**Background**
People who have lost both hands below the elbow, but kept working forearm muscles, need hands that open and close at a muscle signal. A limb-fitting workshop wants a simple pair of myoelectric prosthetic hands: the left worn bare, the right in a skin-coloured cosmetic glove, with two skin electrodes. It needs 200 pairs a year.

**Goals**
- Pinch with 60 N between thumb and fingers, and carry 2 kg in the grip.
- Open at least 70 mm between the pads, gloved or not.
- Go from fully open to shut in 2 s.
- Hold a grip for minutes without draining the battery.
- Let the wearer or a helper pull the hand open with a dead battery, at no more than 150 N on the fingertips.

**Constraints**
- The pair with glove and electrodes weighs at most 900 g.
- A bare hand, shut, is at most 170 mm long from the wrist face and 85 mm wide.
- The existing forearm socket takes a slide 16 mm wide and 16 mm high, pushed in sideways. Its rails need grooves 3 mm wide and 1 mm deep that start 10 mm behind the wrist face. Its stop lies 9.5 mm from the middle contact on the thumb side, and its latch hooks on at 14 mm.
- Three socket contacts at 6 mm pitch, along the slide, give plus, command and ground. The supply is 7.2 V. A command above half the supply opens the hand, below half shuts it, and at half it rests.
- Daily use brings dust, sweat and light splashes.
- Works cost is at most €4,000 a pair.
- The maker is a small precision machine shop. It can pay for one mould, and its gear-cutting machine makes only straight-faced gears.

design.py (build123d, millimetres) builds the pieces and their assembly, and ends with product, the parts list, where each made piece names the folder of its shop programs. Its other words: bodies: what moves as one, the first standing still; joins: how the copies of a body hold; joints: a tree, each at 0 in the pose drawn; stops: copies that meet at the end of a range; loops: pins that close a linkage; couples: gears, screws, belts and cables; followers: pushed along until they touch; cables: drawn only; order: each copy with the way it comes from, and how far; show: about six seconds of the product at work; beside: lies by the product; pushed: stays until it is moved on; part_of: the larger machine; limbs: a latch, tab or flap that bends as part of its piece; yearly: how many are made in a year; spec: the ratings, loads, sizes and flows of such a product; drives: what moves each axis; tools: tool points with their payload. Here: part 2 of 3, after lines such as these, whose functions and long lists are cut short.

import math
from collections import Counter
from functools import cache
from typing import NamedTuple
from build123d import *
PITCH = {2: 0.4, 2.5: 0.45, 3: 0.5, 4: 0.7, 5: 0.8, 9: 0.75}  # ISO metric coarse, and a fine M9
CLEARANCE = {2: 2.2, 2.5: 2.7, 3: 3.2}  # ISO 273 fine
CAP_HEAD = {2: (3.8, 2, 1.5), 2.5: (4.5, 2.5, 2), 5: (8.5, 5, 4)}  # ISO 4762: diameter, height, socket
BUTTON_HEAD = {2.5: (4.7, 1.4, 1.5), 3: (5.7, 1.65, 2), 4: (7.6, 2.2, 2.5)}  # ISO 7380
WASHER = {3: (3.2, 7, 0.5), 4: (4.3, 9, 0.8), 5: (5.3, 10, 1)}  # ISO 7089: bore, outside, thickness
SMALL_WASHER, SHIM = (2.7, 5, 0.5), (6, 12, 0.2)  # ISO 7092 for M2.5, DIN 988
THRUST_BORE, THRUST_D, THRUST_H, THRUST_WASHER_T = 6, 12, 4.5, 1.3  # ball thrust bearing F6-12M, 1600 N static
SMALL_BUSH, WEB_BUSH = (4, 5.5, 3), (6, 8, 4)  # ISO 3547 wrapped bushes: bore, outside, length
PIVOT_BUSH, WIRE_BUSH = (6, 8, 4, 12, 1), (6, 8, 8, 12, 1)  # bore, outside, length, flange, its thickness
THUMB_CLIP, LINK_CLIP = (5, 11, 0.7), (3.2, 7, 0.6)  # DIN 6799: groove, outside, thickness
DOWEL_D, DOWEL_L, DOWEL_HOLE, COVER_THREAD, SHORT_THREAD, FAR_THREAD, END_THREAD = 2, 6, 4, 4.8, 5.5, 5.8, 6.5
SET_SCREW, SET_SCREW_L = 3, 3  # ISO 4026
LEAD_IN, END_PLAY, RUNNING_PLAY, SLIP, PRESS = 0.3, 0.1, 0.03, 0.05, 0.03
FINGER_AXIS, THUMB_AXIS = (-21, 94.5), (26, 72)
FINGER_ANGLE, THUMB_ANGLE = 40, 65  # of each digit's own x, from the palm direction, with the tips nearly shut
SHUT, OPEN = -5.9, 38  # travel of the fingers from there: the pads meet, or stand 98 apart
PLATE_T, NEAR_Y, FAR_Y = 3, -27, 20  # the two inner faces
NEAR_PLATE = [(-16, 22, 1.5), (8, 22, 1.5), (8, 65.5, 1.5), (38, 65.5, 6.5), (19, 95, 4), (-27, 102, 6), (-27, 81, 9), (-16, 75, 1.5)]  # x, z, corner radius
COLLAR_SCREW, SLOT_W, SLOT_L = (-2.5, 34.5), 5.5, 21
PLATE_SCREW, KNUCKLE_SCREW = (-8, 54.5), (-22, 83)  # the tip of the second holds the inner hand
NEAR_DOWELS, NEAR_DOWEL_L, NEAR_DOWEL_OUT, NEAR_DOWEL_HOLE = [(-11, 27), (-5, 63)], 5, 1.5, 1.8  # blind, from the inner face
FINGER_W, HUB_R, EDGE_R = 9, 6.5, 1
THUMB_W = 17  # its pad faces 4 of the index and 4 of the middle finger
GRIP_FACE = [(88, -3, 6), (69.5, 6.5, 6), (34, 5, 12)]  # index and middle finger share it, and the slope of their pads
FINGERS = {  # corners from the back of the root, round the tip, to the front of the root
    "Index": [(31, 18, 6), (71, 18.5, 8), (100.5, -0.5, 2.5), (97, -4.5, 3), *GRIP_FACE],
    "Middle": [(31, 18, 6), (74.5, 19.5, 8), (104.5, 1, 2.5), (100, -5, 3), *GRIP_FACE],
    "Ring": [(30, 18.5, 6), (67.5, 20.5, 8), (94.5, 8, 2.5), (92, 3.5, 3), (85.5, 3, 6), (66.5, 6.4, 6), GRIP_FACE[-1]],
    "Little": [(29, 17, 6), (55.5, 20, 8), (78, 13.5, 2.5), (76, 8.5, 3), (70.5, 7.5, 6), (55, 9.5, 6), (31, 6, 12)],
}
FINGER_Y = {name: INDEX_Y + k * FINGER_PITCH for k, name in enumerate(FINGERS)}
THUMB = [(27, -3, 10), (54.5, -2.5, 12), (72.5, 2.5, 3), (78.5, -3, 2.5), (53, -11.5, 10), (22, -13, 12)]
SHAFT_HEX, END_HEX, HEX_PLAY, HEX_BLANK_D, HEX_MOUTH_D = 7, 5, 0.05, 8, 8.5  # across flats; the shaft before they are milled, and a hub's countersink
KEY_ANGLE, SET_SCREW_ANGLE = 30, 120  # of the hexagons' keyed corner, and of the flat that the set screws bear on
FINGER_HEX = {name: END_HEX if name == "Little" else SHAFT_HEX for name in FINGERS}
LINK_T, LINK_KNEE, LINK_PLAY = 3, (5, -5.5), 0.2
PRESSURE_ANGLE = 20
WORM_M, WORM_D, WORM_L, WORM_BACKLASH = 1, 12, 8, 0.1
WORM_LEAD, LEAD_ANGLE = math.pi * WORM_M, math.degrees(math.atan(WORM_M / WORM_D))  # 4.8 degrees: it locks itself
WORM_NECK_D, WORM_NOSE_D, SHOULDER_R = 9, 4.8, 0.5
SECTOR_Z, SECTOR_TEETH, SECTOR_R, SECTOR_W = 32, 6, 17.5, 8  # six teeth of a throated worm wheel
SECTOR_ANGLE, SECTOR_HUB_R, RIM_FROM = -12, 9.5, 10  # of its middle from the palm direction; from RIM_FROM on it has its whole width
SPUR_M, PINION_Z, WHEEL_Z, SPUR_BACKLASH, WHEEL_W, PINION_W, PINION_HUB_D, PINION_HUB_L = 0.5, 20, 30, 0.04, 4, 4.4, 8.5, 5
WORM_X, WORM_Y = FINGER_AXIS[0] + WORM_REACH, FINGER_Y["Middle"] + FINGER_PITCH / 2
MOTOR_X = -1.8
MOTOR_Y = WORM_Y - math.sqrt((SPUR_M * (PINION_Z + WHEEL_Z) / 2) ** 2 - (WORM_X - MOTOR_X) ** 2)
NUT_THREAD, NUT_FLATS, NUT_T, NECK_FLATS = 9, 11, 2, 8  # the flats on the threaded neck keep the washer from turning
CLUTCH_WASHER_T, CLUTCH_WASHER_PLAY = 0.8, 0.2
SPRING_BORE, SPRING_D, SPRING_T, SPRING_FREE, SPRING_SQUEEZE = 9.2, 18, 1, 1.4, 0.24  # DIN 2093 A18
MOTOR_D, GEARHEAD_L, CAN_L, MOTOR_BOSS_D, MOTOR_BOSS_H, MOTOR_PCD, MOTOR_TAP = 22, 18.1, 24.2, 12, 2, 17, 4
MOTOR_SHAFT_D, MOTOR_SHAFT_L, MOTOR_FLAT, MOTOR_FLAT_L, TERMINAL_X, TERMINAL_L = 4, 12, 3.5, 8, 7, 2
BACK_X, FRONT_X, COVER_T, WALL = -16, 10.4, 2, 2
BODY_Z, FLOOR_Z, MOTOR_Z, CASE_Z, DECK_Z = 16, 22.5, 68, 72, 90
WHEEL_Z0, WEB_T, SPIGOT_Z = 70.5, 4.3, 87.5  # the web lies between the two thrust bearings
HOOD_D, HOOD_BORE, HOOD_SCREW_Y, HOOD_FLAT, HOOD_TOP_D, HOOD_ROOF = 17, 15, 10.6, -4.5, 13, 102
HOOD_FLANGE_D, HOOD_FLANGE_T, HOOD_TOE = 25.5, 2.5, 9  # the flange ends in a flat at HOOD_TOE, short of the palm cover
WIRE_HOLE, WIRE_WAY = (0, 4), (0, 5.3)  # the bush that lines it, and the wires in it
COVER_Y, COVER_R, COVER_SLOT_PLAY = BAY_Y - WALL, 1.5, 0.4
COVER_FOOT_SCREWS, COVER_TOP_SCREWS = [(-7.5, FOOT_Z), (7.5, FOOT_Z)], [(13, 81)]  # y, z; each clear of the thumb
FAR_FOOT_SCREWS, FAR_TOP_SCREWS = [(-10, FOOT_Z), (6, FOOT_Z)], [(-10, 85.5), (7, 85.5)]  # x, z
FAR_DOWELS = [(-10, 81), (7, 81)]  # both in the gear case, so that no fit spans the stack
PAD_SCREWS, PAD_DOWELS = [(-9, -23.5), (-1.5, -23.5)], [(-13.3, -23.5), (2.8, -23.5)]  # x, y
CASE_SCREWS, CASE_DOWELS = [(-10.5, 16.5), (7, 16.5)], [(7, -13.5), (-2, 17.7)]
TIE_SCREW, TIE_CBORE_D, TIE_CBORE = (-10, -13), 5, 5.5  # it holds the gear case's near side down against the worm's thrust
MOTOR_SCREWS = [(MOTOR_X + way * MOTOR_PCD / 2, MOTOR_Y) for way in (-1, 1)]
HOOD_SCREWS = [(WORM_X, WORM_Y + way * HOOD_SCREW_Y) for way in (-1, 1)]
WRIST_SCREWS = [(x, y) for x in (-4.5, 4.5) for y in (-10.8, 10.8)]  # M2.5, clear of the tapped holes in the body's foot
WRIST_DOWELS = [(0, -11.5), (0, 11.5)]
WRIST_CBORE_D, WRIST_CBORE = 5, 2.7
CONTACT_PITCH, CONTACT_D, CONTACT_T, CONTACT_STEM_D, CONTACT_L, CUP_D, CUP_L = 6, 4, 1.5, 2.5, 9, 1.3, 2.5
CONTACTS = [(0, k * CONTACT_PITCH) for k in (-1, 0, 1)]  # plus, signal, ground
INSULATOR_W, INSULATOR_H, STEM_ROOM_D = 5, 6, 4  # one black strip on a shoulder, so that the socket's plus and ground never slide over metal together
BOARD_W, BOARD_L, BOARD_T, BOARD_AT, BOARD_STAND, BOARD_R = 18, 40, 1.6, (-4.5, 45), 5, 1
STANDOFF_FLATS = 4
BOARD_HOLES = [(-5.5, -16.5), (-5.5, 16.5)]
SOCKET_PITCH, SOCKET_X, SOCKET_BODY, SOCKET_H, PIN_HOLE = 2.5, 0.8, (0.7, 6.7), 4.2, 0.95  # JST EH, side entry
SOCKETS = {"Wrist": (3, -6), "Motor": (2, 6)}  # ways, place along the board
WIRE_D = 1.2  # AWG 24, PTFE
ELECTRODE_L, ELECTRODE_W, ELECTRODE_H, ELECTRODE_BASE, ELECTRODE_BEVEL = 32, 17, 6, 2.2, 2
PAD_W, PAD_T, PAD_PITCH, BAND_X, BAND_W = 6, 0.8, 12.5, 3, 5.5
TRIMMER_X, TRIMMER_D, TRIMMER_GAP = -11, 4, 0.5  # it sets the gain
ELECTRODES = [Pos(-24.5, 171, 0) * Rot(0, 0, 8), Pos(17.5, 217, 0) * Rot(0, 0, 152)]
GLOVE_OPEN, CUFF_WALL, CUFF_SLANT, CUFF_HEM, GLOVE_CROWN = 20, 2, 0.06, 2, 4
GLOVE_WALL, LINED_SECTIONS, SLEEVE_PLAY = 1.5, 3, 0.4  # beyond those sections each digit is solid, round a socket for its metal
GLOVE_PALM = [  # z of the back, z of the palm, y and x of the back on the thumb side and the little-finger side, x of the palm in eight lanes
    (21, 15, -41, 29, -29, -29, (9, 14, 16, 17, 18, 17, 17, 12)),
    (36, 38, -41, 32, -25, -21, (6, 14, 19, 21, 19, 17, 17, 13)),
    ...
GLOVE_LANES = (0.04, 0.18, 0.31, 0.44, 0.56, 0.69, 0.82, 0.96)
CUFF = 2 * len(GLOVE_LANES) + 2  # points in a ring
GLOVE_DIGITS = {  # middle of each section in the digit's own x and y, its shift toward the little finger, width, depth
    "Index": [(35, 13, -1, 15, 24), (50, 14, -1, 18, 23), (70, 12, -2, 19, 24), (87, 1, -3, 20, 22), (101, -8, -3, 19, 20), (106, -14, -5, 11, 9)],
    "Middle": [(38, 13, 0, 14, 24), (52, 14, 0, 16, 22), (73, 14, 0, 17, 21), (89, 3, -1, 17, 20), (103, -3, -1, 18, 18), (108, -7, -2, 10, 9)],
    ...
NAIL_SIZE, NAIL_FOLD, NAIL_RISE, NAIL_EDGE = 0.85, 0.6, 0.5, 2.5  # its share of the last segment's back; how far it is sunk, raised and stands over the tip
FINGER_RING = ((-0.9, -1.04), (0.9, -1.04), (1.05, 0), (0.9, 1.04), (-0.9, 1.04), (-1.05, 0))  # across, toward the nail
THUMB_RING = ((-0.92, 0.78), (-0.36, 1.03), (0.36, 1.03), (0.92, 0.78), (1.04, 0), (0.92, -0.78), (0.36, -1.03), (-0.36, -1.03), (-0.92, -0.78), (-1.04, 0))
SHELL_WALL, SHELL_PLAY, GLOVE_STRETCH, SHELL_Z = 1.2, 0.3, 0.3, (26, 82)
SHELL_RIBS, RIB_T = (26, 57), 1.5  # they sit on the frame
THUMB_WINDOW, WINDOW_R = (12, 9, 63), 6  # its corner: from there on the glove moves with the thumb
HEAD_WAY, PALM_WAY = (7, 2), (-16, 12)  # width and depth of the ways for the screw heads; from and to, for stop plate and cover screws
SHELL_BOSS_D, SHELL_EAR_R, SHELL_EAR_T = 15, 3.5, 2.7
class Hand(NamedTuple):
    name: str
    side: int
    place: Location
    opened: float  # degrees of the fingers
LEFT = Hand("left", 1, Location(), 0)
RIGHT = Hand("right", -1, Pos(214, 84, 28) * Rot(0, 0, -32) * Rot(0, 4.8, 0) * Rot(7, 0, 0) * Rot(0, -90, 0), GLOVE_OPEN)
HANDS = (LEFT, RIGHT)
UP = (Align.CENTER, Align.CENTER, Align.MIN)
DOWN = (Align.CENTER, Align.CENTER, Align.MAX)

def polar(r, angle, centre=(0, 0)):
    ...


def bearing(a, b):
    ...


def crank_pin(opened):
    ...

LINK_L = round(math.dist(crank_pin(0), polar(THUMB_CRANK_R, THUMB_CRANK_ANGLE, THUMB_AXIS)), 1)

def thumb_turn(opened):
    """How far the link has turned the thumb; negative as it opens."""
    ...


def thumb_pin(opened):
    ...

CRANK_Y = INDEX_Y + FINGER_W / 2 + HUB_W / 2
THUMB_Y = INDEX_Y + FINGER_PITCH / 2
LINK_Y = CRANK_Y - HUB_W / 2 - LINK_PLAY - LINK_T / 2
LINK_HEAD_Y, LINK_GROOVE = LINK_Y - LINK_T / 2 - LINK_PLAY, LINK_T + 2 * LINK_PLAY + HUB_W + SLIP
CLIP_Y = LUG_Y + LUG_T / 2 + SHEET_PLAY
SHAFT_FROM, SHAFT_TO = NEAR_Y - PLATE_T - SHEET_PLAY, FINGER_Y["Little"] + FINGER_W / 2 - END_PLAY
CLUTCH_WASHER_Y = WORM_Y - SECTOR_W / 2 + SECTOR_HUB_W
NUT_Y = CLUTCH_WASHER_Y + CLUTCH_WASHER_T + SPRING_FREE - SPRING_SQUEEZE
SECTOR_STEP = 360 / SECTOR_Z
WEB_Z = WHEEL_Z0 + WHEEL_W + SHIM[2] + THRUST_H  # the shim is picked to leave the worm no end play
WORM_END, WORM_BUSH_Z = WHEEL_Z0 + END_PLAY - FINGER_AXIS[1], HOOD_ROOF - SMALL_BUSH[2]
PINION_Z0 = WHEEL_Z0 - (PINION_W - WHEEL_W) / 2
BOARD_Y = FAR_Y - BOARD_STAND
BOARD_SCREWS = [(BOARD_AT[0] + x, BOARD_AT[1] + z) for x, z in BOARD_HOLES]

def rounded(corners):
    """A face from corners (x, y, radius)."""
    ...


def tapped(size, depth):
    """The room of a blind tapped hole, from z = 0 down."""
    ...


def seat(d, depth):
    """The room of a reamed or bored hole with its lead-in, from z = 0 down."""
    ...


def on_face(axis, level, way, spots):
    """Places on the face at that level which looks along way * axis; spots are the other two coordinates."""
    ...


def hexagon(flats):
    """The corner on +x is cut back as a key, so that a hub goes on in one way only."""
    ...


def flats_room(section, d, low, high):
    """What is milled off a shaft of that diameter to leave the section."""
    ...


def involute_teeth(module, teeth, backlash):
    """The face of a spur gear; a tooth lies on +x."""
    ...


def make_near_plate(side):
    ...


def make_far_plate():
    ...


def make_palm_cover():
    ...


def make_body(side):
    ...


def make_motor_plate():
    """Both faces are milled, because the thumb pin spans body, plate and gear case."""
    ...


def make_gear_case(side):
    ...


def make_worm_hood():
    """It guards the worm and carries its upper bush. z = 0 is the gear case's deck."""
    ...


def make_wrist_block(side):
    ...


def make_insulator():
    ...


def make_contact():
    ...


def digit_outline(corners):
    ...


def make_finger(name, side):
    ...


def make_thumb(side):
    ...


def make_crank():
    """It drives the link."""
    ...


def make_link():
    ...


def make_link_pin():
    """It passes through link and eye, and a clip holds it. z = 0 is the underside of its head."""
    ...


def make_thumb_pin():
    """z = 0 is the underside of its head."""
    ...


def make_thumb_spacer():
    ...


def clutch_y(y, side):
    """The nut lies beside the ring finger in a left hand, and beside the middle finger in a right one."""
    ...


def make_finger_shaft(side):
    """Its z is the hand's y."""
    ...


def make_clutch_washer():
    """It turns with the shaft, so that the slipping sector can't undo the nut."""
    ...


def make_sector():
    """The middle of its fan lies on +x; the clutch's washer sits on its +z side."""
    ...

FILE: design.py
def worm_steps():
    """The worm shaft's diameters above its hexagon, as (diameter, from, to) about the height of the finger axis."""
    z = FINGER_AXIS[1]
    levels = [WHEEL_Z0 + WHEEL_W - z, WEB_Z + WEB_T + THRUST_H - z, -WORM_L / 2, WORM_L / 2, HOOD_ROOF - z]
    return list(zip((WEB_BUSH[0] - RUNNING_PLAY, WORM_NECK_D, WORM_D + 2 * WORM_M, SMALL_BUSH[0] - RUNNING_PLAY), levels, levels[1:]))


def make_worm():
    """Single start, right-handed; its groove faces -x at z = 0."""
    root_r, over_r, slope = WORM_D / 2 - 1.25 * WORM_M, WORM_D / 2 + 1.25 * WORM_M, math.tan(math.radians(PRESSURE_ANGLE))
    root, mouth = (WORM_LEAD / 4 + (r - WORM_D / 2) * slope for r in (root_r, over_r))
    journal, journal_from, _ = worm_steps()[0]
    with BuildPart() as worm:
        for d, low, high in [(journal, WORM_END, journal_from), *worm_steps()]:
            with Locations((0, 0, low)):
                Cylinder(d / 2, high - low, align=UP)
        chamfer(worm.edges().group_by(Axis.Z)[-1], LEAD_IN)
        chamfer(worm.edges().group_by(Axis.Z)[0], (journal - WORM_NOSE_D) / 2)
        for z in (-WORM_L / 2, WORM_L / 2):
            fillet(worm.edges().filter_by(GeomType.CIRCLE).filter_by_position(Axis.Z, z - 0.1, z + 0.1).sort_by(SortBy.RADIUS)[0], SHOULDER_R)
        add(flats_room(hexagon(END_HEX - HEX_PLAY), journal, WORM_END, journal_from), mode=Mode.SUBTRACT)
        with Locations(*on_face("z", WORM_END, -1, [(0, 0)])):
            add(tapped(3, END_THREAD), mode=Mode.SUBTRACT)
        section = Face(Wire.make_polygon([(root_r, 0, -root), (over_r, 0, -mouth), (over_r, 0, mouth), (root_r, 0, root)]))
        turn = Solid.sweep(section, Wire([Edge.make_helix(WORM_LEAD, WORM_LEAD, WORM_D / 2)]), is_frenet=True)
        for k in range(-2, 2):
            add(Pos(0, 0, k * WORM_LEAD) * Rot(0, 0, 180) * turn, mode=Mode.SUBTRACT)
    return worm.part


def make_wheel():
    with BuildPart() as wheel:
        extrude(involute_teeth(SPUR_M, WHEEL_Z, SPUR_BACKLASH), WHEEL_W, dir=(0, 0, 1))
        extrude(hexagon(END_HEX), WHEEL_W, dir=(0, 0, 1), mode=Mode.SUBTRACT)
    return wheel.part


def make_pinion():
    with BuildPart() as pinion:
        extrude(involute_teeth(SPUR_M, PINION_Z, SPUR_BACKLASH), PINION_W, dir=(0, 0, 1))
        Cylinder(PINION_HUB_D / 2, PINION_W + PINION_HUB_L, align=UP)
        with Locations(*on_face("z", 0, -1, [(0, 0)])):
            add(seat(MOTOR_SHAFT_D, PINION_W + PINION_HUB_L), mode=Mode.SUBTRACT)
        with Locations(*on_face("x", PINION_HUB_D / 2, 1, [(0, PINION_W + PINION_HUB_L / 2)])):
            Cylinder(SET_SCREW / 2, PINION_HUB_D / 2, align=DOWN, mode=Mode.SUBTRACT)
    return pinion.part


# ---- Electrics
def socket_pins(name):
    ways, y = SOCKETS[name]
    return [(SOCKET_X, y - (k - (ways - 1) / 2) * SOCKET_PITCH) for k in range(ways)]


def make_board():
    with BuildPart() as board:
        with BuildSketch():
            RectangleRounded(BOARD_W, BOARD_L, BOARD_R)
        extrude(amount=BOARD_T)
        with Locations(*BOARD_HOLES):
            Hole(CLEARANCE[2] / 2)
        with Locations(*socket_pins("Wrist"), *socket_pins("Motor")):
            Hole(PIN_HOLE / 2)
    return board.part


def make_socket(ways):
    """JST EH, side entry: the row of legs lies on y, the mouth looks along +x, the board's face is z = 0."""
    width, (back, mouth) = (ways + 1) * SOCKET_PITCH, SOCKET_BODY
    with BuildPart() as socket:
        with Locations((back, 0, 0)):
            Box(mouth - back, width, SOCKET_H, align=(Align.MIN, Align.CENTER, Align.MIN))
        with Locations((back + 1.5, 0, 0.6)):
            Box(mouth, width - 1.2, SOCKET_H - 1.2, align=(Align.MIN, Align.CENTER, Align.MIN), mode=Mode.SUBTRACT)
            Box(mouth, 1.2, SOCKET_H, align=(Align.MIN, Align.CENTER, Align.MIN), mode=Mode.SUBTRACT)  # keyway
        with Locations((0, 0, SOCKET_H / 2)), GridLocations(0, SOCKET_PITCH, 1, ways):
            Cylinder(PIN_HOLE / 2 - 0.05, SOCKET_H / 2 + BOARD_T + 1, align=DOWN)
            Box(2, PIN_HOLE, 0.6)
    return socket.part


def make_plug(ways):
    """JST EHR, where it sits in its socket."""
    width, (back, mouth) = (ways + 1) * SOCKET_PITCH, SOCKET_BODY
    with BuildPart() as plug:
        with Locations((back + 1.5, 0, 0.6)):
            Box(mouth - back - 0.5, width - 1.2 + PRESS, SOCKET_H - 1.2, align=(Align.MIN, Align.CENTER, Align.MIN))
            Box(mouth - back - 0.5, 1, SOCKET_H - 0.6, align=(Align.MIN, Align.CENTER, Align.MIN))  # key
        with Locations(*on_face("x", mouth + 1, 1, [((k - (ways - 1) / 2) * SOCKET_PITCH, SOCKET_H / 2) for k in range(ways)])):
            Cylinder(WIRE_D / 2 + 0.2, 3, align=DOWN, mode=Mode.SUBTRACT)
    return plug.part


def make_gear_motor():
    """z = 0 is the gearhead's face."""
    with BuildPart() as motor:
        Cylinder(MOTOR_D / 2, GEARHEAD_L, align=DOWN)
        chamfer(motor.edges().filter_by(GeomType.CIRCLE), 0.4)
        with Locations((0, 0, -GEARHEAD_L)):
            Cylinder(MOTOR_D / 2 - 0.05, CAN_L, align=DOWN)
        fillet(motor.edges().group_by(Axis.Z)[0], 0.7)
        with Locations((0, 0, -GEARHEAD_L - CAN_L)):
            Cylinder(3.5, 1.5, align=DOWN)  # rear bearing
            with GridLocations(2 * TERMINAL_X, 0, 2, 1):
                Box(0.5, 2, TERMINAL_L, align=DOWN)
        Cylinder(MOTOR_BOSS_D / 2, MOTOR_BOSS_H, align=UP)
        with PolarLocations(MOTOR_PCD / 2, 4):
            Cylinder(2.5 / 2, MOTOR_TAP, align=DOWN, mode=Mode.SUBTRACT)
        Cylinder(MOTOR_SHAFT_D / 2 + 0.05, 2 * MOTOR_TAP, mode=Mode.SUBTRACT)
    return motor.part


def make_motor_shaft():
    with BuildPart() as shaft:
        with Locations((0, 0, -MOTOR_TAP)):
            Cylinder(MOTOR_SHAFT_D / 2, MOTOR_SHAFT_L + MOTOR_TAP, align=UP)
        chamfer(shaft.edges().group_by(Axis.Z)[-1], LEAD_IN)
        with Locations((MOTOR_FLAT, 0, MOTOR_SHAFT_L)):
            Box(MOTOR_SHAFT_D, MOTOR_SHAFT_D, MOTOR_FLAT_L, align=DOWN, mode=Mode.SUBTRACT)
    return shaft.part


def make_electrode_case():
    with BuildPart() as case:
        with BuildSketch(Plane.XY.offset(ELECTRODE_BASE)):
            RectangleRounded(ELECTRODE_L, ELECTRODE_W, 2.5)
        extrude(amount=ELECTRODE_H - ELECTRODE_BASE - 0.3)
        chamfer(case.edges().group_by(Axis.Z)[-1], ELECTRODE_BEVEL)
        with Locations((BAND_X, 0, ELECTRODE_H)):
            Box(BAND_W, ELECTRODE_W - 2 * ELECTRODE_BEVEL, 1, align=DOWN)
        with BuildSketch(Plane.XY.offset(ELECTRODE_H)):
            with Locations((TRIMMER_X, 0)):
                Circle(TRIMMER_D / 2 + TRIMMER_GAP)
                Circle(TRIMMER_D / 2, mode=Mode.SUBTRACT)
                Rectangle(TRIMMER_GAP, TRIMMER_D + TRIMMER_GAP)
        extrude(amount=-1, mode=Mode.SUBTRACT)
    return case.part


def make_electrode_base():
    with BuildPart() as base:
        with BuildSketch(Plane.XY.offset(PAD_T)):
            RectangleRounded(ELECTRODE_L, ELECTRODE_W, 2.5)
        extrude(amount=ELECTRODE_BASE - PAD_T)
    return base.part


def make_electrode_contact():
    with BuildPart() as pad:
        with BuildSketch():
            RectangleRounded(PAD_W, ELECTRODE_W, 0.8)
        extrude(amount=PAD_T)
    return pad.part


# ---- Glove
def palm_ring(z_back, z_palm, y0, y1, back0, back1, palm, slant=0):
    """Eighteen cage points: across the palm from the thumb side, round the edge, and home across the back."""
    ys = [y0 + (y1 - y0) * lane for lane in GLOVE_LANES]
    backs = [back0 + (back1 - back0) * lane + GLOVE_CROWN * (2 * lane - 1) ** 4 for lane in GLOVE_LANES]
    front, rear = [(x, y, z_palm) for x, y in zip(palm, ys)], [(x, y, z_back) for x, y in zip(backs, ys)]
    near, far = (((palm[k] + backs[k]) / 2, y, (z_back + z_palm) / 2) for k, y in ((0, y0), (-1, y1)))
    return [Vector(x, y, z - slant * y) for x, y, z in (*front, far, *rear[::-1], near)]


def digit_frames(name):
    """Middle, way to the nail, width and depth of each section of a digit."""
    rows, thumb = GLOVE_DIGITS[name], name == "Thumb"
    pivot, y, angle = (THUMB_AXIS, THUMB_Y, THUMB_ANGLE + thumb_turn(GLOVE_OPEN)) if thumb else (FINGER_AXIS, FINGER_Y[name], FINGER_ANGLE + GLOVE_OPEN)
    frames = []
    for k, (u, v, shift, width, depth) in enumerate(rows):
        x, z = polar(math.hypot(u, v), angle + bearing((0, 0), (u, v)), pivot)
        nail_x, nail_z = polar(1, angle + bearing(rows[max(k - 1, 0)], rows[min(k + 1, len(rows) - 1)]) + (-90 if thumb else 90))
        frames.append((Vector(x, y + shift, z), Vector(nail_x, 0, nail_z), width, depth))
    return frames


def glove_cage(count=None):
    """Points and quads of the skin, up to so many sections of each digit, and each digit's last three rings. The first eighteen points are the open cuff."""
    points, quads, tips = [], [], {}

    def ring(new):
        points.extend(new)
        return list(range(len(points) - len(new), len(points)))

    def band(low, high, skip=()):
        quads.extend((low[k], low[(k + 1) % len(low)], high[(k + 1) % len(low)], high[k]) for k in range(len(low)) if k not in skip)

    def grow(root, rings):
        for low, high in zip([root, *rings], rings):
            band(low, high)
        tip = rings[-1][-1:] + rings[-1][:-1] if len(root) == len(THUMB_RING) else rings[-1]
        quads.extend((tip[k], tip[k + 1], tip[-k - 2], tip[-k - 1]) for k in range(len(tip) // 2 - 1))

    def sections(name, shape):
        rings = [ring([middle + Vector(0, a * width / 2, 0) + nail * (b * depth / 2) for a, b in shape]) for middle, nail, width, depth in digit_frames(name)[:count]]
        tips[name] = [[k for k, (_, b) in zip(r, shape) if b > 0] for r in rings[-3:]]
        return rings

    cuff = GLOVE_PALM[0]
    palm = [ring(palm_ring(cuff[0] + rise, cuff[1] + rise, *cuff[2:], CUFF_SLANT)) for rise in (0, CUFF_HEM)] + [ring(palm_ring(*row)) for row in GLOVE_PALM[1:]]
    fingers = [sections(name, FINGER_RING) for name in FINGERS]
    roots = [finger[0] for finger in fingers]
    palm.append([k for r in roots for k in r[:2]] + [roots[-1][2]] + [k for r in roots[::-1] for k in r[3:5]] + [roots[0][5]])
    for level, (low, high) in enumerate(zip(palm, palm[1:])):
        band(low, high, (0, 1, 2) if level in (3, 4) else ())  # the thumb grows out of three lanes
    for a, b in zip(roots, roots[1:]):
        quads.extend([(a[1], b[0], b[5], a[2]), (a[2], b[5], b[4], a[3])])  # the web between two fingers
    for finger in fingers:
        grow(finger[0], finger[1:])
    grow([*palm[3][:4], palm[4][3], *palm[5][3::-1], palm[4][0]], sections("Thumb", THUMB_RING))
    return points, quads, tips


def add_nail(points, quads, name, rows):
    """Sinks the back of a digit's last segment to form the nail's fold, and raises the nail inside it."""
    (base, out, *_), (tip, *_) = digit_frames(name)[-2:]
    bed = {k for row in rows for k in row}
    patch = [quad for quad in quads if bed.issuperset(quad)]
    middle = sum((points[k] for k in rows[1]), Vector()) / len(rows[1])
    sunk = {k: middle + (points[k] - middle) * (NAIL_SIZE - 0.1 * (k in rows[0])) - out * NAIL_FOLD for k in bed}
    raised = {k: p + out * NAIL_RISE + ((tip - base).normalized() + out * 0.8) * (NAIL_EDGE * (k in rows[-1])) for k, p in sunk.items()}
    quads[:] = [quad for quad in quads if quad not in patch]
    sides = {(quad[k - 1], quad[k]) for quad in patch for k in range(4)}
    last = {k: k for k in bed}
    for level in (sunk, raised):
        new = {k: len(points) + n for n, k in enumerate(level)}
        points.extend(level.values())
        quads.extend((last[a], last[b], new[b], new[a]) for a, b in sorted(sides) if (b, a) not in sides)
        last = new
    quads.extend(tuple(last[k] for k in quad) for quad in patch)


def skin_points(points, quads):
    """The Catmull-Clark surface of a cage, as Bezier points: inside each quad by corner, and at the corners."""
    valence = Counter(k for quad in quads for k in quad)
    inner, corner = {}, {k: 0 * points[k] for k in valence}
    for quad in quads:
        for turn in range(4):
            a, b, c, d = quad[turn:] + quad[:turn]
            inner[a, b] = (points[a] * valence[a] + (points[b] + points[d]) * 2 + points[c]) / (valence[a] + 5)
            corner[a] += inner[a, b] / valence[a]
    return inner, corner


def skin_patches(points, quads):
    """Four by four Bezier points for each quad of a closed cage."""
    inner, corner = skin_points(points, quads)
    before = {(quad[k], quad[k - 1]): inner[quad[k], quad[(k + 1) % 4]] for quad in quads for k in range(4)}
    edge = {key: (inner[key] + before[key]) / 2 for key in inner}
    return [[[corner[a], edge[a, d], edge[d, a], corner[d]], [edge[a, b], inner[a, b], inner[d, a], edge[d, c]],
             [edge[b, a], inner[b, c], inner[c, d], edge[c, d]], [corner[b], edge[b, c], edge[c, b], corner[c]]] for a, b, c, d in quads]


def lining_cage(deeper=0):
    """The cage of the glove's inside, or of a face so much further in."""
    points, quads, _ = glove_cage(LINED_SECTIONS)
    normals = [Vector()] * len(points)
    for a, b, c, d in quads:
        for k in (a, b, c, d):
            normals[k] = normals[k] + (points[c] - points[a]).cross(points[d] - points[b]).normalized()
    inward = [n.normalized() * -(deeper + (CUFF_WALL if k < 2 * CUFF else GLOVE_WALL)) if n.length else n for k, n in enumerate(normals)]
    smoothed = skin_points(inward, quads)[1]  # smoothing thins the wall where the skin curves; this gives it back
    return [p + step + (step - smoothed[k] if k in smoothed and k >= CUFF else Vector()) for k, (p, step) in enumerate(zip(points, inward))], quads


def glove_shell():
    """The skin with its nails, joined to the lining round the cuff."""
    (points, quads, tips), (lining, lining_quads) = glove_cage(), lining_cage()
    count = len(points)
    rim = [((k + 1) % CUFF, k, k + count, (k + 1) % CUFF + count) for k in range(CUFF)]
    points, quads = points + lining, quads + rim + [tuple(k + count for k in quad[::-1]) for quad in lining_quads]
    for name, rows in tips.items():
        add_nail(points, quads, name, rows)
    return points, quads


def smooth_solid(points, quads):
    return Solid(Shell([Face.make_bezier_surface(patch) for patch in skin_patches(points, quads)]))


def hand_form(deeper):
    """What fills the glove, up to so far from its lining."""
    points, quads = lining_cage(deeper)
    return smooth_solid(points, quads + [(CUFF - 1 - k, CUFF - 2 - k, k + 1, k) for k in range(CUFF // 2 - 1)])


def digit_socket(corners, width):
    with BuildPart(mode=Mode.PRIVATE) as room:
        with BuildSketch():
            add(digit_outline(corners))
            offset(amount=SLEEVE_PLAY)
        extrude(amount=width / 2 + SLEEVE_PLAY, both=True)
        fillet(room.faces().filter_by(Plane.XY).edges(), EDGE_R)
    return room.part


def make_glove():
    """For a right hand. Wall and lining."""
    moulded = Hand("left", 1, Location(), GLOVE_OPEN)
    with BuildPart() as glove:
        add(smooth_solid(*glove_shell()))
        for name, corners in FINGERS.items():
            add(on_shaft(moulded, FINGER_Y[name]) * digit_socket(corners, FINGER_W), mode=Mode.SUBTRACT)
        add(on_thumb(moulded) * digit_socket(THUMB, THUMB_W), mode=Mode.SUBTRACT)
        mirror(about=Plane.XZ, mode=Mode.REPLACE)
    return glove.part


def frame_section():
    """What the inner hand slides over, with ways for the screw heads."""
    (way_w, way_deep), cover, far, near = HEAD_WAY, FRONT_X + COVER_T, FAR_Y + PLATE_T, NEAR_Y - PLATE_T
    wing = NEAR_PLATE[1][0]
    with BuildSketch(mode=Mode.PRIVATE) as sketch:
        Polygon((BACK_X, near), (wing, near), (FRONT_X, NEAR_Y), (cover, COVER_Y), (cover, FAR_Y), (FRONT_X, far), (BACK_X, far), align=None)
        offset(amount=SHELL_PLAY)
        with Locations(*((x, far) for x, _ in FAR_FOOT_SCREWS), (PLATE_SCREW[0], near)):
            SlotOverall(way_w, 2 * way_deep)
        with Locations((cover, sum(PALM_WAY) / 2)):
            SlotOverall(PALM_WAY[1] - PALM_WAY[0], 2 * way_deep, rotation=90)
    return sketch.sketch_local


def thumb_window(size):
    with BuildPart(mode=Mode.PRIVATE) as window:
        Box(size, size, size, align=(Align.MIN, Align.MAX, Align.MIN))
        fillet(window.edges(), WINDOW_R)
    return window.part


def make_inner_hand():
    """For a right hand. The collared screw's head and the knuckle screw's tip hold it on the frame."""
    (low, high), (x, z), r, far = SHELL_Z, KNUCKLE_SCREW, SHELL_EAR_R, 200
    with BuildPart(mode=Mode.PRIVATE) as hollow:
        add(hand_form(SHELL_WALL - GLOVE_STRETCH))
        with Locations(*((0, 0, level) for level in SHELL_RIBS)):
            Box(far, far, RIB_T, align=UP, mode=Mode.SUBTRACT)
        with Locations(*on_face("y", NEAR_Y, -1, [COLLAR_SCREW])):
            Cylinder(SHELL_BOSS_D / 2, far, align=UP, mode=Mode.SUBTRACT)
    with BuildPart(mode=Mode.PRIVATE) as ear:
        with BuildSketch(Plane.XZ.offset(-NEAR_Y - SHELL_PLAY)):
            add(rounded([(x + r, z + r, r), (x - r, z + r, r), (x - 2 * r, high - RIB_T, 0), (-far, high - RIB_T, 0), (-far, THUMB_WINDOW[2], 0), (x + r, THUMB_WINDOW[2], 0)]))
            with Locations(KNUCKLE_SCREW):
                Circle(2.5 / 2 + SHELL_PLAY, mode=Mode.SUBTRACT)
        extrude(amount=-SHELL_EAR_T)
        add(hand_form(SHELL_WALL / 2 - GLOVE_STRETCH), mode=Mode.INTERSECT)
    with BuildPart() as shell:
        add(hand_form(-GLOVE_STRETCH))
        with Locations((0, 0, low)):
            Box(far, far, high - low, align=UP, mode=Mode.INTERSECT)
        add(hollow.part, mode=Mode.SUBTRACT)
        extrude(frame_section(), high, dir=(0, 0, 1), mode=Mode.SUBTRACT)
        with Locations(THUMB_WINDOW):
            add(thumb_window(far), mode=Mode.SUBTRACT)
        for spot, d in ((COLLAR_SCREW, WASHER[5][1]), (KNUCKLE_SCREW, BUTTON_HEAD[2.5][0])):
            with Locations(*on_face("y", NEAR_Y - PLATE_T, -1, [spot])):
                Cylinder(d / 2 + SHELL_PLAY, far, align=UP, mode=Mode.SUBTRACT)
        add(ear.part)
        mirror(about=Plane.XZ, mode=Mode.REPLACE)
    return shell.part


# ---- Standard parts
def make_cap_screw(size, length):
    d, height, key = CAP_HEAD[size]
    with BuildPart() as screw:
        Cylinder(d / 2, height, align=UP)
        Cylinder(size / 2, length, align=DOWN)
        chamfer(screw.edges().group_by(Axis.Z)[-1] + screw.edges().group_by(Axis.Z)[0], 0.1 * size)
        with BuildSketch(Plane.XY.offset(height)):
            RegularPolygon(key / 2, 6, major_radius=False)
        extrude(amount=-0.55 * height, mode=Mode.SUBTRACT)
    return screw.part


def make_button_screw(size, length):
    d, height, key = BUTTON_HEAD[size]
    with BuildPart() as screw:
        with BuildSketch(Plane.XZ):
            with BuildLine():
                Polyline((0.6 * key, height), (0, height), (0, 0), (d / 2, 0), (d / 2, 0.15 * height))
                RadiusArc((0.6 * key, height), (d / 2, 0.15 * height), 0.6 * d)
            make_face()
        revolve(axis=Axis.Z)
        Cylinder(size / 2, length, align=DOWN)
        chamfer(screw.edges().group_by(Axis.Z)[0], 0.1 * size)
        with BuildSketch(Plane.XY.offset(height)):
            RegularPolygon(key / 2, 6, major_radius=False)
        extrude(amount=-0.6 * height, mode=Mode.SUBTRACT)
    return screw.part


def make_pan_screw(length):
    """ISO 7045 M2."""
    with BuildPart() as screw:
        Cylinder(2, 1.6, align=UP)
        fillet(screw.edges().group_by(Axis.Z)[-1], 0.8)
        Cylinder(1, length, align=DOWN)
        with Locations((0, 0, 1.6)), PolarLocations(0, 2, angular_range=180):
            Box(2, 0.5, 1, align=DOWN, mode=Mode.SUBTRACT)
    return screw.part


def make_set_screw():
    with BuildPart() as screw:
        Cylinder(SET_SCREW / 2, SET_SCREW_L, align=DOWN)
        chamfer(screw.edges().group_by(Axis.Z)[0], 0.12 * SET_SCREW)
        with BuildSketch():
            RegularPolygon(SET_SCREW / 4, 6, major_radius=False)
        extrude(amount=-1.2, mode=Mode.SUBTRACT)
    return screw.part


def make_clutch_nut():
    with BuildPart() as nut:
        with BuildSketch():
            RegularPolygon(NUT_FLATS / 2, 6, major_radius=False)
            Circle(NUT_THREAD / 2, mode=Mode.SUBTRACT)
        extrude(amount=NUT_T)
    return nut.part


def make_disc_spring():
    """As fitted; its outer edge stands on z = 0."""
    height = SPRING_FREE - SPRING_SQUEEZE
    with BuildPart() as spring:
        with BuildSketch(Plane.XZ):
            Polygon((SPRING_D / 2, 0), (SPRING_D / 2, SPRING_T), (SPRING_BORE / 2, height), (SPRING_BORE / 2, height - SPRING_T), align=None)
        revolve(axis=Axis.Z)
    return spring.part


def make_ring(bore, outside, height, edge=0):
    """A washer, a sleeve or a bearing's ring, standing on z = 0."""
    with BuildPart() as ring:
        Cylinder(outside / 2, height, align=UP)
        Hole(bore / 2)
        if edge:
            chamfer(ring.edges().filter_by(GeomType.CIRCLE), edge)
    return ring.part


def make_wrapped_bush(bore, outside, length):
    return make_ring(bore, outside + PRESS, length, 0.2)


def make_housing_washer():
    """Of a thrust bearing, whose back stands on z = 0."""
    return make_ring(THRUST_BORE + 0.2, THRUST_D, THRUST_WASHER_T, 0.15)


def make_shaft_washer():
    with BuildPart() as washer:
        with Locations((0, 0, THRUST_H - THRUST_WASHER_T)):
            add(make_ring(THRUST_BORE, THRUST_D - 0.2, THRUST_WASHER_T, 0.15))
        with Locations((0, 0, THRUST_WASHER_T)):
            add(make_ring(THRUST_BORE + 1, THRUST_D - 1, THRUST_H - 2 * THRUST_WASHER_T))
    return washer.part


def make_dowel(length):
    with BuildPart() as dowel:
        Cylinder(DOWEL_D / 2, length, align=UP)
        chamfer(dowel.edges().filter_by(GeomType.CIRCLE), 0.2)
    return dowel.part


def make_bush(bore, d, length, flange, flange_t):
    """Its flange stands on z = 0."""
    with BuildPart() as bush:
        Cylinder(d / 2, length - flange_t, align=DOWN)
        chamfer(bush.edges().group_by(Axis.Z)[0], LEAD_IN)
        Cylinder(flange / 2, flange_t, align=UP)
        with Locations((0, 0, flange_t)):
            add(seat(bore, length), mode=Mode.SUBTRACT)
    return bush.part


def make_standoff():
    with BuildPart() as standoff:
        with BuildSketch():
            RegularPolygon(STANDOFF_FLATS / 2, 6, major_radius=False)
            Circle(2 / 2, mode=Mode.SUBTRACT)  # M2
        extrude(amount=BOARD_STAND)
    return standoff.part


def make_clip(groove, d, thickness):
    """Its mouth looks along -x."""
    jaw, mouth = 0.41 * groove, 0.6 * groove
    with BuildPart() as clip:
        with BuildSketch():
            Circle(d / 2)
            Circle(groove / 2, mode=Mode.SUBTRACT)
            Polygon((0, jaw), (-jaw, jaw), (-d / 2, mouth), (-d / 2, -mouth), (-jaw, -jaw), (0, -jaw), align=None, mode=Mode.SUBTRACT)
        extrude(amount=thickness)
    return clip.part


# ---- Places, in a hand's own frame
def point(hand, x, y, z):
    return [round(v, 3) for v in (hand.place * Pos(x, hand.side * y, z)).position]


def way(hand, x, y, z):
    return [round(a - b, 5) for a, b in zip((hand.place * Pos(x, hand.side * y, z)).position, hand.place.position)]


def upright(hand, x, y, z, turn=0):
    return hand.place * Pos(x, hand.side * y, z) * Rot(0, 0, turn)


def flat(hand, pivot, y, turn=0):
    """For a piece drawn in the plane of the hand's x and z."""
    return hand.place * Pos(pivot[0], hand.side * y, pivot[1]) * Rot(90, 0, 0) * Rot(0, 0, turn)


def across(hand, pivot, y, toward, turn=0):
    """As flat, with the piece's z toward the little finger (1) or the thumb side (-1)."""
    return flat(hand, pivot, y, turn) * Rot(180 * (toward * hand.side > 0), 0, 0)


def facing(axis, level, toward, spots):
    """For screws and pins on a face, in both hands."""
    if axis == "y":
        return [across(hand, spot, level, toward) for hand in HANDS for spot in spots]
    if axis == "x":
        return [upright(hand, level, *spot) * Rot(0, 90 * toward, 0) for hand in HANDS for spot in spots]
    return [upright(hand, *spot, level) * Rot(180 * (toward < 0), 0, 0) for hand in HANDS for spot in spots]


def on_shaft(hand, y):
    return flat(hand, FINGER_AXIS, y, FINGER_ANGLE + hand.opened)


def on_thumb(hand):
    return flat(hand, THUMB_AXIS, THUMB_Y, THUMB_ANGLE + thumb_turn(hand.opened))


def along_shaft(hand):
    """For the shaft: z toward the little finger, x on the hexagons' key."""
    return across(hand, FINGER_AXIS, 0, 1, FINGER_ANGLE + KEY_ANGLE + hand.opened)


def on_clutch(hand, y, angle=FINGER_ANGLE + KEY_ANGLE):
    """For the sector and what holds it: z toward the nut."""
    return across(hand, FINGER_AXIS, clutch_y(y, hand.side), hand.side, angle + hand.opened)


def worm_turn(hand):
    """From where a tooth of the sector lies in the groove."""
    return -SECTOR_Z * (SECTOR_ANGLE + hand.opened + SECTOR_STEP / 2)


def motor_bearing(hand):
    return bearing((WORM_X, hand.side * WORM_Y), (MOTOR_X, hand.side * MOTOR_Y))


def pinion_turn(hand):
    """From where a gap of the pinion faces a tooth of the wheel."""
    return motor_bearing(hand) + 180 + 180 / PINION_Z + (motor_bearing(hand) - worm_turn(hand)) * WHEEL_Z / PINION_Z


def on_worm(hand, z):
    return upright(hand, WORM_X, WORM_Y, z, worm_turn(hand))


def on_motor(hand, z):
    return upright(hand, MOTOR_X, MOTOR_Y, z, pinion_turn(hand))

def on_web(hand):
    """For the thrust bearings, under and over the web."""
    return on_worm(hand, WEB_Z) * Rot(180, 0, 0), on_worm(hand, WEB_Z + WEB_T)


def on_link(hand):
    return flat(hand, crank_pin(hand.opened), LINK_Y, bearing(crank_pin(hand.opened), thumb_pin(hand.opened)))


def on_hub(hand, y, flats):
    """For a set screw."""
    return on_shaft(hand, y) * Rot(0, 0, SET_SCREW_ANGLE) * Pos((flats - HEX_PLAY) / 2 + SET_SCREW_L, 0, 0) * Rot(0, 90, 0)


def on_board(hand, x=0, y=0, z=0):
    return across(hand, BOARD_AT, BOARD_Y, -1) * Pos(x, y, z)


if __name__ == "__main__":
    far_plate, palm_cover, motor_plate, worm_hood = make_far_plate(), make_palm_cover(), make_motor_plate(), make_worm_hood()
    contact, crank, link, link_pin, thumb_pivot, thumb_spacer = make_contact(), make_crank(), make_link(), make_link_pin(), make_thumb_pin(), make_thumb_spacer()
    sector, worm, wheel, pinion, board = make_sector(), make_worm(), make_wheel(), make_pinion(), make_board()
    motor, motor_shaft, bush, dowel, insulator = make_gear_motor(), make_motor_shaft(), make_bush(*PIVOT_BUSH), make_dowel(DOWEL_L), make_insulator()
    m3x6, m3x8, m2_5x6, m2_5x8, m4x6 = (make_button_screw(*size) for size in ((3, 6), (3, 8), (2.5, 6), (2.5, 8), (4, 6)))
    washer = {size: make_ring(*sizes) for size, sizes in WASHER.items()}
    small_bush, set_screw = make_wrapped_bush(*SMALL_BUSH), make_set_screw()
    assembly = Compound(children=[
        LEFT.place * make_body(1),  # Left body-1
        RIGHT.place * make_body(-1),  # Right body-1
        LEFT.place * make_gear_case(1),  # Left gear case-1
        RIGHT.place * make_gear_case(-1),  # Right gear case-1
        LEFT.place * make_wrist_block(1),  # Left wrist block-1
        RIGHT.place * make_wrist_block(-1),  # Right wrist block-1
        flat(LEFT, (0, 0), NEAR_Y - PLATE_T / 2) * make_near_plate(1),  # Left near plate-1
        flat(RIGHT, (0, 0), NEAR_Y - PLATE_T / 2) * make_near_plate(-1),  # Right near plate-1
        *[flat(h, (0, 0), FAR_Y + PLATE_T / 2) * far_plate for h in HANDS],  # Far plate
        *[h.place * Plane((FRONT_X + COVER_T / 2, 0, 0), (0, h.side, 0), (h.side, 0, 0)).location * palm_cover for h in HANDS],  # Palm cover
        *[place * motor_plate for place in (upright(h, 0, 0, (MOTOR_Z + CASE_Z) / 2) * Rot(90 - 90 * h.side, 0, 0) for h in HANDS)],  # Motor plate
        *[upright(h, WORM_X, WORM_Y, DECK_Z) * worm_hood for h in HANDS],  # Worm hood
        *[place * insulator for place in facing("z", INSULATOR_H / 2, 1, [(0, 0)])],  # Insulator
        *[place * contact for place in facing("z", 0, 1, CONTACTS)],  # Contact
        on_shaft(LEFT, FINGER_Y["Index"]) * make_finger("Index", 1),  # Left index finger-1
        on_shaft(LEFT, FINGER_Y["Middle"]) * make_finger("Middle", 1),  # Left middle finger-1
        on_shaft(LEFT, FINGER_Y["Ring"]) * make_finger("Ring", 1),  # Left ring finger-1
        on_shaft(LEFT, FINGER_Y["Little"]) * make_finger("Little", 1),  # Left little finger-1
        on_shaft(RIGHT, FINGER_Y["Index"]) * make_finger("Index", -1),  # Right index finger-1
        on_shaft(RIGHT, FINGER_Y["Middle"]) * make_finger("Middle", -1),  # Right middle finger-1
        on_shaft(RIGHT, FINGER_Y["Ring"]) * make_finger("Ring", -1),  # Right ring finger-1
        on_shaft(RIGHT, FINGER_Y["Little"]) * make_finger("Little", -1),  # Right little finger-1
        on_thumb(LEFT) * make_thumb(1),  # Left thumb-1
        on_thumb(RIGHT) * make_thumb(-1),  # Right thumb-1
        along_shaft(LEFT) * make_finger_shaft(1),  # Finger shaft-1
        along_shaft(RIGHT) * make_finger_shaft(-1),  # Right finger shaft-1
        *[on_shaft(h, CRANK_Y) * crank for h in HANDS],  # Crank
        *[on_clutch(h, WORM_Y, SECTOR_ANGLE) * sector for h in HANDS],  # Sector
        *[on_clutch(h, CLUTCH_WASHER_Y + CLUTCH_WASHER_T / 2) * make_clutch_washer() for h in HANDS],  # Clutch washer
        *[on_clutch(h, CLUTCH_WASHER_Y + CLUTCH_WASHER_T) * make_disc_spring() for h in HANDS],  # Clutch spring
        *[on_clutch(h, NUT_Y) * make_clutch_nut() for h in HANDS],  # Clutch nut
        *[on_link(h) * link for h in HANDS],  # Link
        *[on_link(h) * Pos(x, 0, -LINK_T / 2) * small_bush for h in HANDS for x in (0, LINK_L)],  # Link bush
        *[across(h, pin(h.opened), LINK_HEAD_Y, -1) * link_pin for h in HANDS for pin in (crank_pin, thumb_pin)],  # Link pin
        *[across(h, pin(h.opened), LINK_HEAD_Y + LINK_GROOVE, 1, 90) * make_clip(*LINK_CLIP) for h in HANDS for pin in (crank_pin, thumb_pin)],  # Link clip
        *[place * thumb_pivot for place in facing("y", NEAR_Y - PLATE_T, -1, [THUMB_AXIS])],  # Thumb pin
        *[place * thumb_spacer for place in facing("y", NEAR_Y, 1, [THUMB_AXIS])],  # Thumb spacer
        *[on_worm(h, FINGER_AXIS[1]) * worm for h in HANDS],  # Worm
        *[on_worm(h, WHEEL_Z0) * wheel for h in HANDS],  # Wheel
        *[on_motor(h, PINION_Z0) * pinion for h in HANDS],  # Pinion
        *[on_board(h) * board for h in HANDS],  # Driver board
        *[upright(h, MOTOR_X, MOTOR_Y, MOTOR_Z) * motor for h in HANDS],  # Gear motor
        *[on_motor(h, MOTOR_Z) * motor_shaft for h in HANDS],  # Motor shaft
        *[place * make_shaft_washer() for h in HANDS for place in on_web(h)],  # Thrust bearing shaft washer
        *[place * make_housing_washer() for h in HANDS for place in on_web(h)],  # Thrust bearing housing washer
        *[on_worm(h, WHEEL_Z0 + WHEEL_W) * make_ring(*SHIM) for h in HANDS],  # Shim
        *[on_worm(h, WEB_Z + (WEB_T - WEB_BUSH[2]) / 2) * make_wrapped_bush(*WEB_BUSH) for h in HANDS],  # Web bush
        *[on_worm(h, WORM_BUSH_Z) * small_bush for h in HANDS],  # Worm bush
        *[across(h, FINGER_AXIS, y, toward) * bush for h in HANDS for y, toward in ((NEAR_Y, 1), (FAR_Y, -1))],  # Finger bush
        *[across(h, THUMB_AXIS, THUMB_Y + toward * THUMB_W / 2, toward) * bush for h in HANDS for toward in (-1, 1)],  # Thumb bush
        *[place * make_clip(*THUMB_CLIP) for place in facing("y", CLIP_Y, 1, [THUMB_AXIS])],  # Thumb clip
        *[place * make_bush(*WIRE_BUSH) for place in facing("z", FLOOR_Z, 1, [WIRE_HOLE])],  # Wire bush
        *[on_board(h, SOCKET_X, SOCKETS["Wrist"][1], BOARD_T) * make_socket(3) for h in HANDS],  # Wrist socket
        *[on_board(h, SOCKET_X, SOCKETS["Motor"][1], BOARD_T) * make_socket(2) for h in HANDS],  # Motor socket
        *[on_board(h, SOCKET_X, SOCKETS["Wrist"][1], BOARD_T) * make_plug(3) for h in HANDS],  # Wrist plug
        *[on_board(h, SOCKET_X, SOCKETS["Motor"][1], BOARD_T) * make_plug(2) for h in HANDS],  # Motor plug
        *[place * make_standoff() for place in facing("y", FAR_Y, -1, BOARD_SCREWS)],  # Standoff
        *[place * make_pan_screw(5) for place in facing("y", FAR_Y + PLATE_T, 1, BOARD_SCREWS)],  # Standoff screw
        *[place * make_pan_screw(4) for place in facing("y", BOARD_Y - BOARD_T, -1, BOARD_SCREWS)],  # Board screw
        *[place * make_cap_screw(2.5, 20) for place in facing("z", WRIST_CBORE, -1, WRIST_SCREWS)],  # Wrist screw
        *[place * dowel for place in facing("z", BODY_Z + DOWEL_L / 2, -1, WRIST_DOWELS)],  # Wrist dowel
        *[place * dowel for place in facing("z", MOTOR_Z - DOWEL_L / 2, 1, PAD_DOWELS)],  # Body dowel
        *[place * dowel for place in facing("z", CASE_Z + DOWEL_L / 2, -1, CASE_DOWELS)],  # Case dowel
        *[place * dowel for place in facing("y", FAR_Y - DOWEL_L / 2, 1, FAR_DOWELS)],  # Plate dowel
        *[place * make_dowel(NEAR_DOWEL_L) for place in facing("y", NEAR_Y - NEAR_DOWEL_OUT, 1, NEAR_DOWELS)],  # Near dowel
        *[place * make_ring(*SMALL_WASHER) for place in facing("z", CASE_Z, 1, MOTOR_SCREWS)],  # Motor washer
        *[place * m2_5x8 for place in facing("z", CASE_Z + SMALL_WASHER[2], 1, MOTOR_SCREWS)],  # Motor screw
        *[place * make_cap_screw(2.5, 16) for place in facing("z", DECK_Z - TIE_CBORE, 1, [TIE_SCREW])],  # Tie screw
        *[place * m2_5x8 for place in facing("z", MOTOR_Z, -1, CASE_SCREWS)],  # Case screw
        *[place * m2_5x8 for place in facing("z", CASE_Z, 1, PAD_SCREWS)],  # Body screw
        *[place * make_cap_screw(2, 6) for place in facing("z", DECK_Z + HOOD_FLANGE_T, 1, HOOD_SCREWS)],  # Hood screw
        *[place * m3x6 for place in facing("x", FRONT_X + COVER_T, 1, COVER_FOOT_SCREWS + COVER_TOP_SCREWS)],  # Cover screw
        *[place * m3x8 for place in facing("y", FAR_Y + PLATE_T, 1, FAR_FOOT_SCREWS + FAR_TOP_SCREWS)],  # Far plate screw
        *[place * m3x8 for place in facing("y", NEAR_Y - PLATE_T, -1, [PLATE_SCREW])],  # Near plate screw
        *[place * m2_5x6 for place in facing("y", NEAR_Y - PLATE_T, -1, [KNUCKLE_SCREW])],  # Knuckle screw
        *[place * washer[5] for place in facing("y", NEAR_Y - PLATE_T, -1, [COLLAR_SCREW])],  # Collar washer
        *[place * make_cap_screw(5, 10) for place in facing("y", NEAR_Y - PLATE_T - WASHER[5][2], -1, [COLLAR_SCREW])],  # Collar screw
        *[place * washer[4] for place in facing("y", SHAFT_FROM, -1, [FINGER_AXIS])],  # Pivot washer
        *[place * m4x6 for place in facing("y", SHAFT_FROM - WASHER[4][2], -1, [FINGER_AXIS])],  # Pivot screw
        *[place * washer[3] for place in facing("z", WHEEL_Z0, -1, [(WORM_X, WORM_Y)])],  # Wheel washer
        *[place * m3x6 for place in facing("z", WHEEL_Z0 - WASHER[3][2], -1, [(WORM_X, WORM_Y)])],  # Wheel screw
        *[on_hub(h, FINGER_Y[name], FINGER_HEX[name]) * set_screw for h in HANDS for name in FINGERS],  # Finger set screw
        *[on_hub(h, CRANK_Y, SHAFT_HEX) * set_screw for h in HANDS],  # Crank set screw
        *[on_motor(h, PINION_Z0 + PINION_W + PINION_HUB_L / 2) * Pos(MOTOR_FLAT - MOTOR_SHAFT_D / 2 + SET_SCREW_L, 0, 0) * Rot(0, 90, 0) * set_screw for h in HANDS],  # Pinion set screw
        RIGHT.place * make_inner_hand(),  # Inner hand-1
        RIGHT.place * make_glove(),  # Glove-1
        *[place * make_electrode_case() for place in ELECTRODES],  # Electrode case
        *[place * make_electrode_base() for place in ELECTRODES],  # Electrode base
        *[place * Pos(k * PAD_PITCH, 0, 0) * make_electrode_contact() for place in ELECTRODES for k in (-1, 0, 1)],  # Electrode contact
    ])


# ---- The product
PER_HAND = {
    "Contact": 3, "Link pin": 2, "Finger bush": 2, "Thumb bush": 2, "Standoff": 2, "Standoff screw": 2, "Board screw": 2, "Wrist screw": 4, "Wrist dowel": 2,
    "Case dowel": 2, "Plate dowel": 2, "Motor screw": 2, "Case screw": 2, "Body screw": 2, "Hood screw": 2, "Cover screw": 3,
    "Far plate screw": 4, "Finger set screw": 4, "Motor washer": 2, "Near dowel": 2, "Body dowel": 2, "Link bush": 2, "Link clip": 2,
    "Thrust bearing shaft washer": 2, "Thrust bearing housing washer": 2,
}
DIGITS = [f"{name.lower()} finger" for name in FINGERS] + ["thumb"]
HANDED = ["body", "gear case", "wrist block", "near plate", *DIGITS]
SHAFTS = {LEFT.side: "Finger shaft", RIGHT.side: "Right finger shaft"}
ALLOY, BLACK, STAINLESS = "aluminium 6061-T6", "#141416 anodised aluminium", "stainless steel 303"
TEMPERED = "alloy steel 42CrMo4"  # bar, quenched and tempered
GEAR_RATIO = SECTOR_Z * WHEEL_Z / PINION_Z
PINCH, PAYLOAD = 60, 2
GEAR_MOTOR = "coreless planetary gear motor 22 mm, 7.2 V, 44:1, 225 rpm, 0.23 N m, output on ball bearings"
THRUST_BEARING = ("Thrust bearing shaft washer", "Thrust bearing housing washer")
ELECTRODE = "EMG skin electrode 32 x 17 with amplifier, 7.2 V"


def copies(hand, *names):
    """The copies of those pieces in one hand."""
    found, own = [], {"Finger shaft": SHAFTS[hand.side], **{name: f"{hand.name.title()} {name}" for name in HANDED}}
    for name in names:
        count = PER_HAND.get(name, 1)
        found += [f"{own[name]}-1"] if name in own else [f"{name}-{HANDS.index(hand) * count + k + 1}" for k in range(count)]
    return found


def made(name, material, finish, **more):
    return {name: {"folder": name.lower().replace(" ", "_"), "material": material, "finish": finish, **more}}


def bought(what, *names, **more):
    return {name: {"bought": what, **more} for name in names}


def thread(size, start, end, male=False):
    return {"male": male, "d": size, "pitch": PITCH[size], "from": list(start), "to": list(end)}


def bodies(hand):
    members = {
        "sector": ["Sector"],
        "fingers": [*DIGITS[:4], "Finger shaft", "Clutch washer", "Clutch spring", "Clutch nut", "Crank", "Crank set screw", "Finger set screw", "Pivot washer", "Pivot screw"],
        "thumb": ["thumb", "Thumb bush"],
        "link": ["Link", "Link bush"],
        "worm": ["Worm", "Wheel", "Wheel washer", "Wheel screw", "Shim", THRUST_BEARING[0]],
        "motor": ["Motor shaft", "Pinion", "Pinion set screw"],
    }
    found = {f"{hand.name} {body}": copies(hand, *names) for body, names in members.items()}
    for body, *pin in zip(("fingers", "thumb"), copies(hand, "Link pin"), copies(hand, "Link clip")):
        found[f"{hand.name} {body}"] += pin
    return found


def joins(hand):
    pressed = {
        "Insulator": ["wrist block"], "Contact": ["Insulator"] * 3, "Link bush": ["Link"] * 2, "Finger bush": ["near plate", "Far plate"], "Thumb bush": ["thumb"] * 2,
        "Wrist dowel": ["body"] * 2, "Body dowel": ["body"] * 2, "Near dowel": ["body"] * 2, "Case dowel": ["gear case"] * 2, "Plate dowel": ["gear case"] * 2,
        "Thumb pin": ["near plate"], "Web bush": ["gear case"], "Worm bush": ["Worm hood"], "Wire bush": ["body"],
    }
    found = [[copy, *copies(hand, seat_name), "press"] for name, seats in pressed.items() for copy, seat_name in zip(copies(hand, name), seats)]
    for name in SOCKETS:
        found += [[*copies(hand, f"{name} socket", "Driver board"), "solder"], [*copies(hand, f"{name} plug", f"{name} socket"), "press"]]
    return found


def pivot_axis(hand):
    """The fingers open in the positive sense about it."""
    return way(hand, 0, -hand.side, 0)


def on_pivot(hand, pivot, y):
    return point(hand, pivot[0], y, pivot[1])


def joints(hand):
    def hinge(name, on, at, axis, moves=None, **more):
        return {"name": f"{hand.name} {name}", "type": "hinge", "on": on, "moves": f"{hand.name} {moves or name}", "at": at, "axis": axis, **more}

    travel, shaft = [SHUT - hand.opened, OPEN - hand.opened], on_pivot(hand, FINGER_AXIS, WORM_Y)
    return [  # the sector carries the fingers through the clutch, which slips only when the worn hand is prised open or overloaded
        hinge("fingers", "frame", shaft, pivot_axis(hand), "sector", range=travel, after={f"{hand.name} clutch": 0}),
        hinge("clutch", f"{hand.name} sector", shaft, pivot_axis(hand), "fingers", range=travel, after={f"{hand.name} fingers": 0},
              holds_by=copies(hand, "Clutch washer", "Sector"), lifted=True),
        hinge("thumb", "frame", on_pivot(hand, THUMB_AXIS, THUMB_Y), pivot_axis(hand)),
        hinge("link", f"{hand.name} fingers", on_pivot(hand, crank_pin(hand.opened), LINK_Y), pivot_axis(hand)),
        hinge("worm", "frame", point(hand, WORM_X, WORM_Y, WEB_Z), way(hand, 0, 0, 1)),
        hinge("motor", "frame", point(hand, MOTOR_X, MOTOR_Y, MOTOR_Z), way(hand, 0, 0, 1)),
    ]


def finger_pad(hand, name):
    return on_pivot(hand, polar(math.hypot(*GRIP_FACE[0][:2]) + 2, FINGER_ANGLE + hand.opened + bearing((0, 0), GRIP_FACE[0]), FINGER_AXIS), FINGER_Y[name])


def pinch(hand):
    """The grip's force on the thumb's pad, and half of it on each of the two fingers that face it."""
    def load(digit, newtons, at, angle):
        x, z = polar(1, angle)
        return {"on": copies(hand, digit)[0], "newtons": newtons, "at": at, "way": way(hand, x, 0, z)}

    finger, thumb = FINGER_ANGLE + hand.opened, THUMB_ANGLE + thumb_turn(hand.opened)
    thumb_pad = polar((THUMB[2][0] + THUMB[3][0]) / 2, thumb, THUMB_AXIS)
    return [*(load(f"{name.lower()} finger", PINCH / 2, finger_pad(hand, name), finger + 90) for name in ("Index", "Middle")),
            load("thumb", PINCH, on_pivot(hand, thumb_pad, THUMB_Y), thumb - 90)]


def electrode(k):
    return [f"Electrode case-{k + 1}", f"Electrode base-{k + 1}", *(f"Electrode contact-{3 * k + n}" for n in (1, 2, 3))]


def cables(hand):
    def wire(colour, *route):
        return {"d": WIRE_D, "finish": f"{colour} plastic", "through": [["frame", point(hand, *at), way(hand, *heading)] for at, heading in route]}

    def plug(name, k):
        x, z = socket_pins(name)[k]
        return BOARD_AT[0] + x + SOCKET_BODY[1] - 1.5, BOARD_Y - BOARD_T - SOCKET_H / 2, BOARD_AT[1] + hand.side * z

    up, down, back = (0, 0, 1), (0, 0, -1), (-1, 0, 0)
    found = []
    for k, (colour, (x, y)) in enumerate(zip(("red", "yellow", "black"), CONTACTS)):
        through = polar(1, 30 - 120 * k, WIRE_WAY)
        found.append(wire(colour, ((x, y, CONTACT_L), up), ((*through, BODY_Z), up), ((*through, FLOOR_Z + WIRE_BUSH[4]), up), (plug("Wrist", k), back)))
    for k, colour in enumerate(("red", "black")):
        end = (MOTOR_X + (2 * k - 1) * TERMINAL_X, MOTOR_Y, MOTOR_Z - GEARHEAD_L - CAN_L - TERMINAL_L / 2)
        found.append(wire(colour, (end, (0, 1, 0)), (plug("Motor", k), back)))
    return found
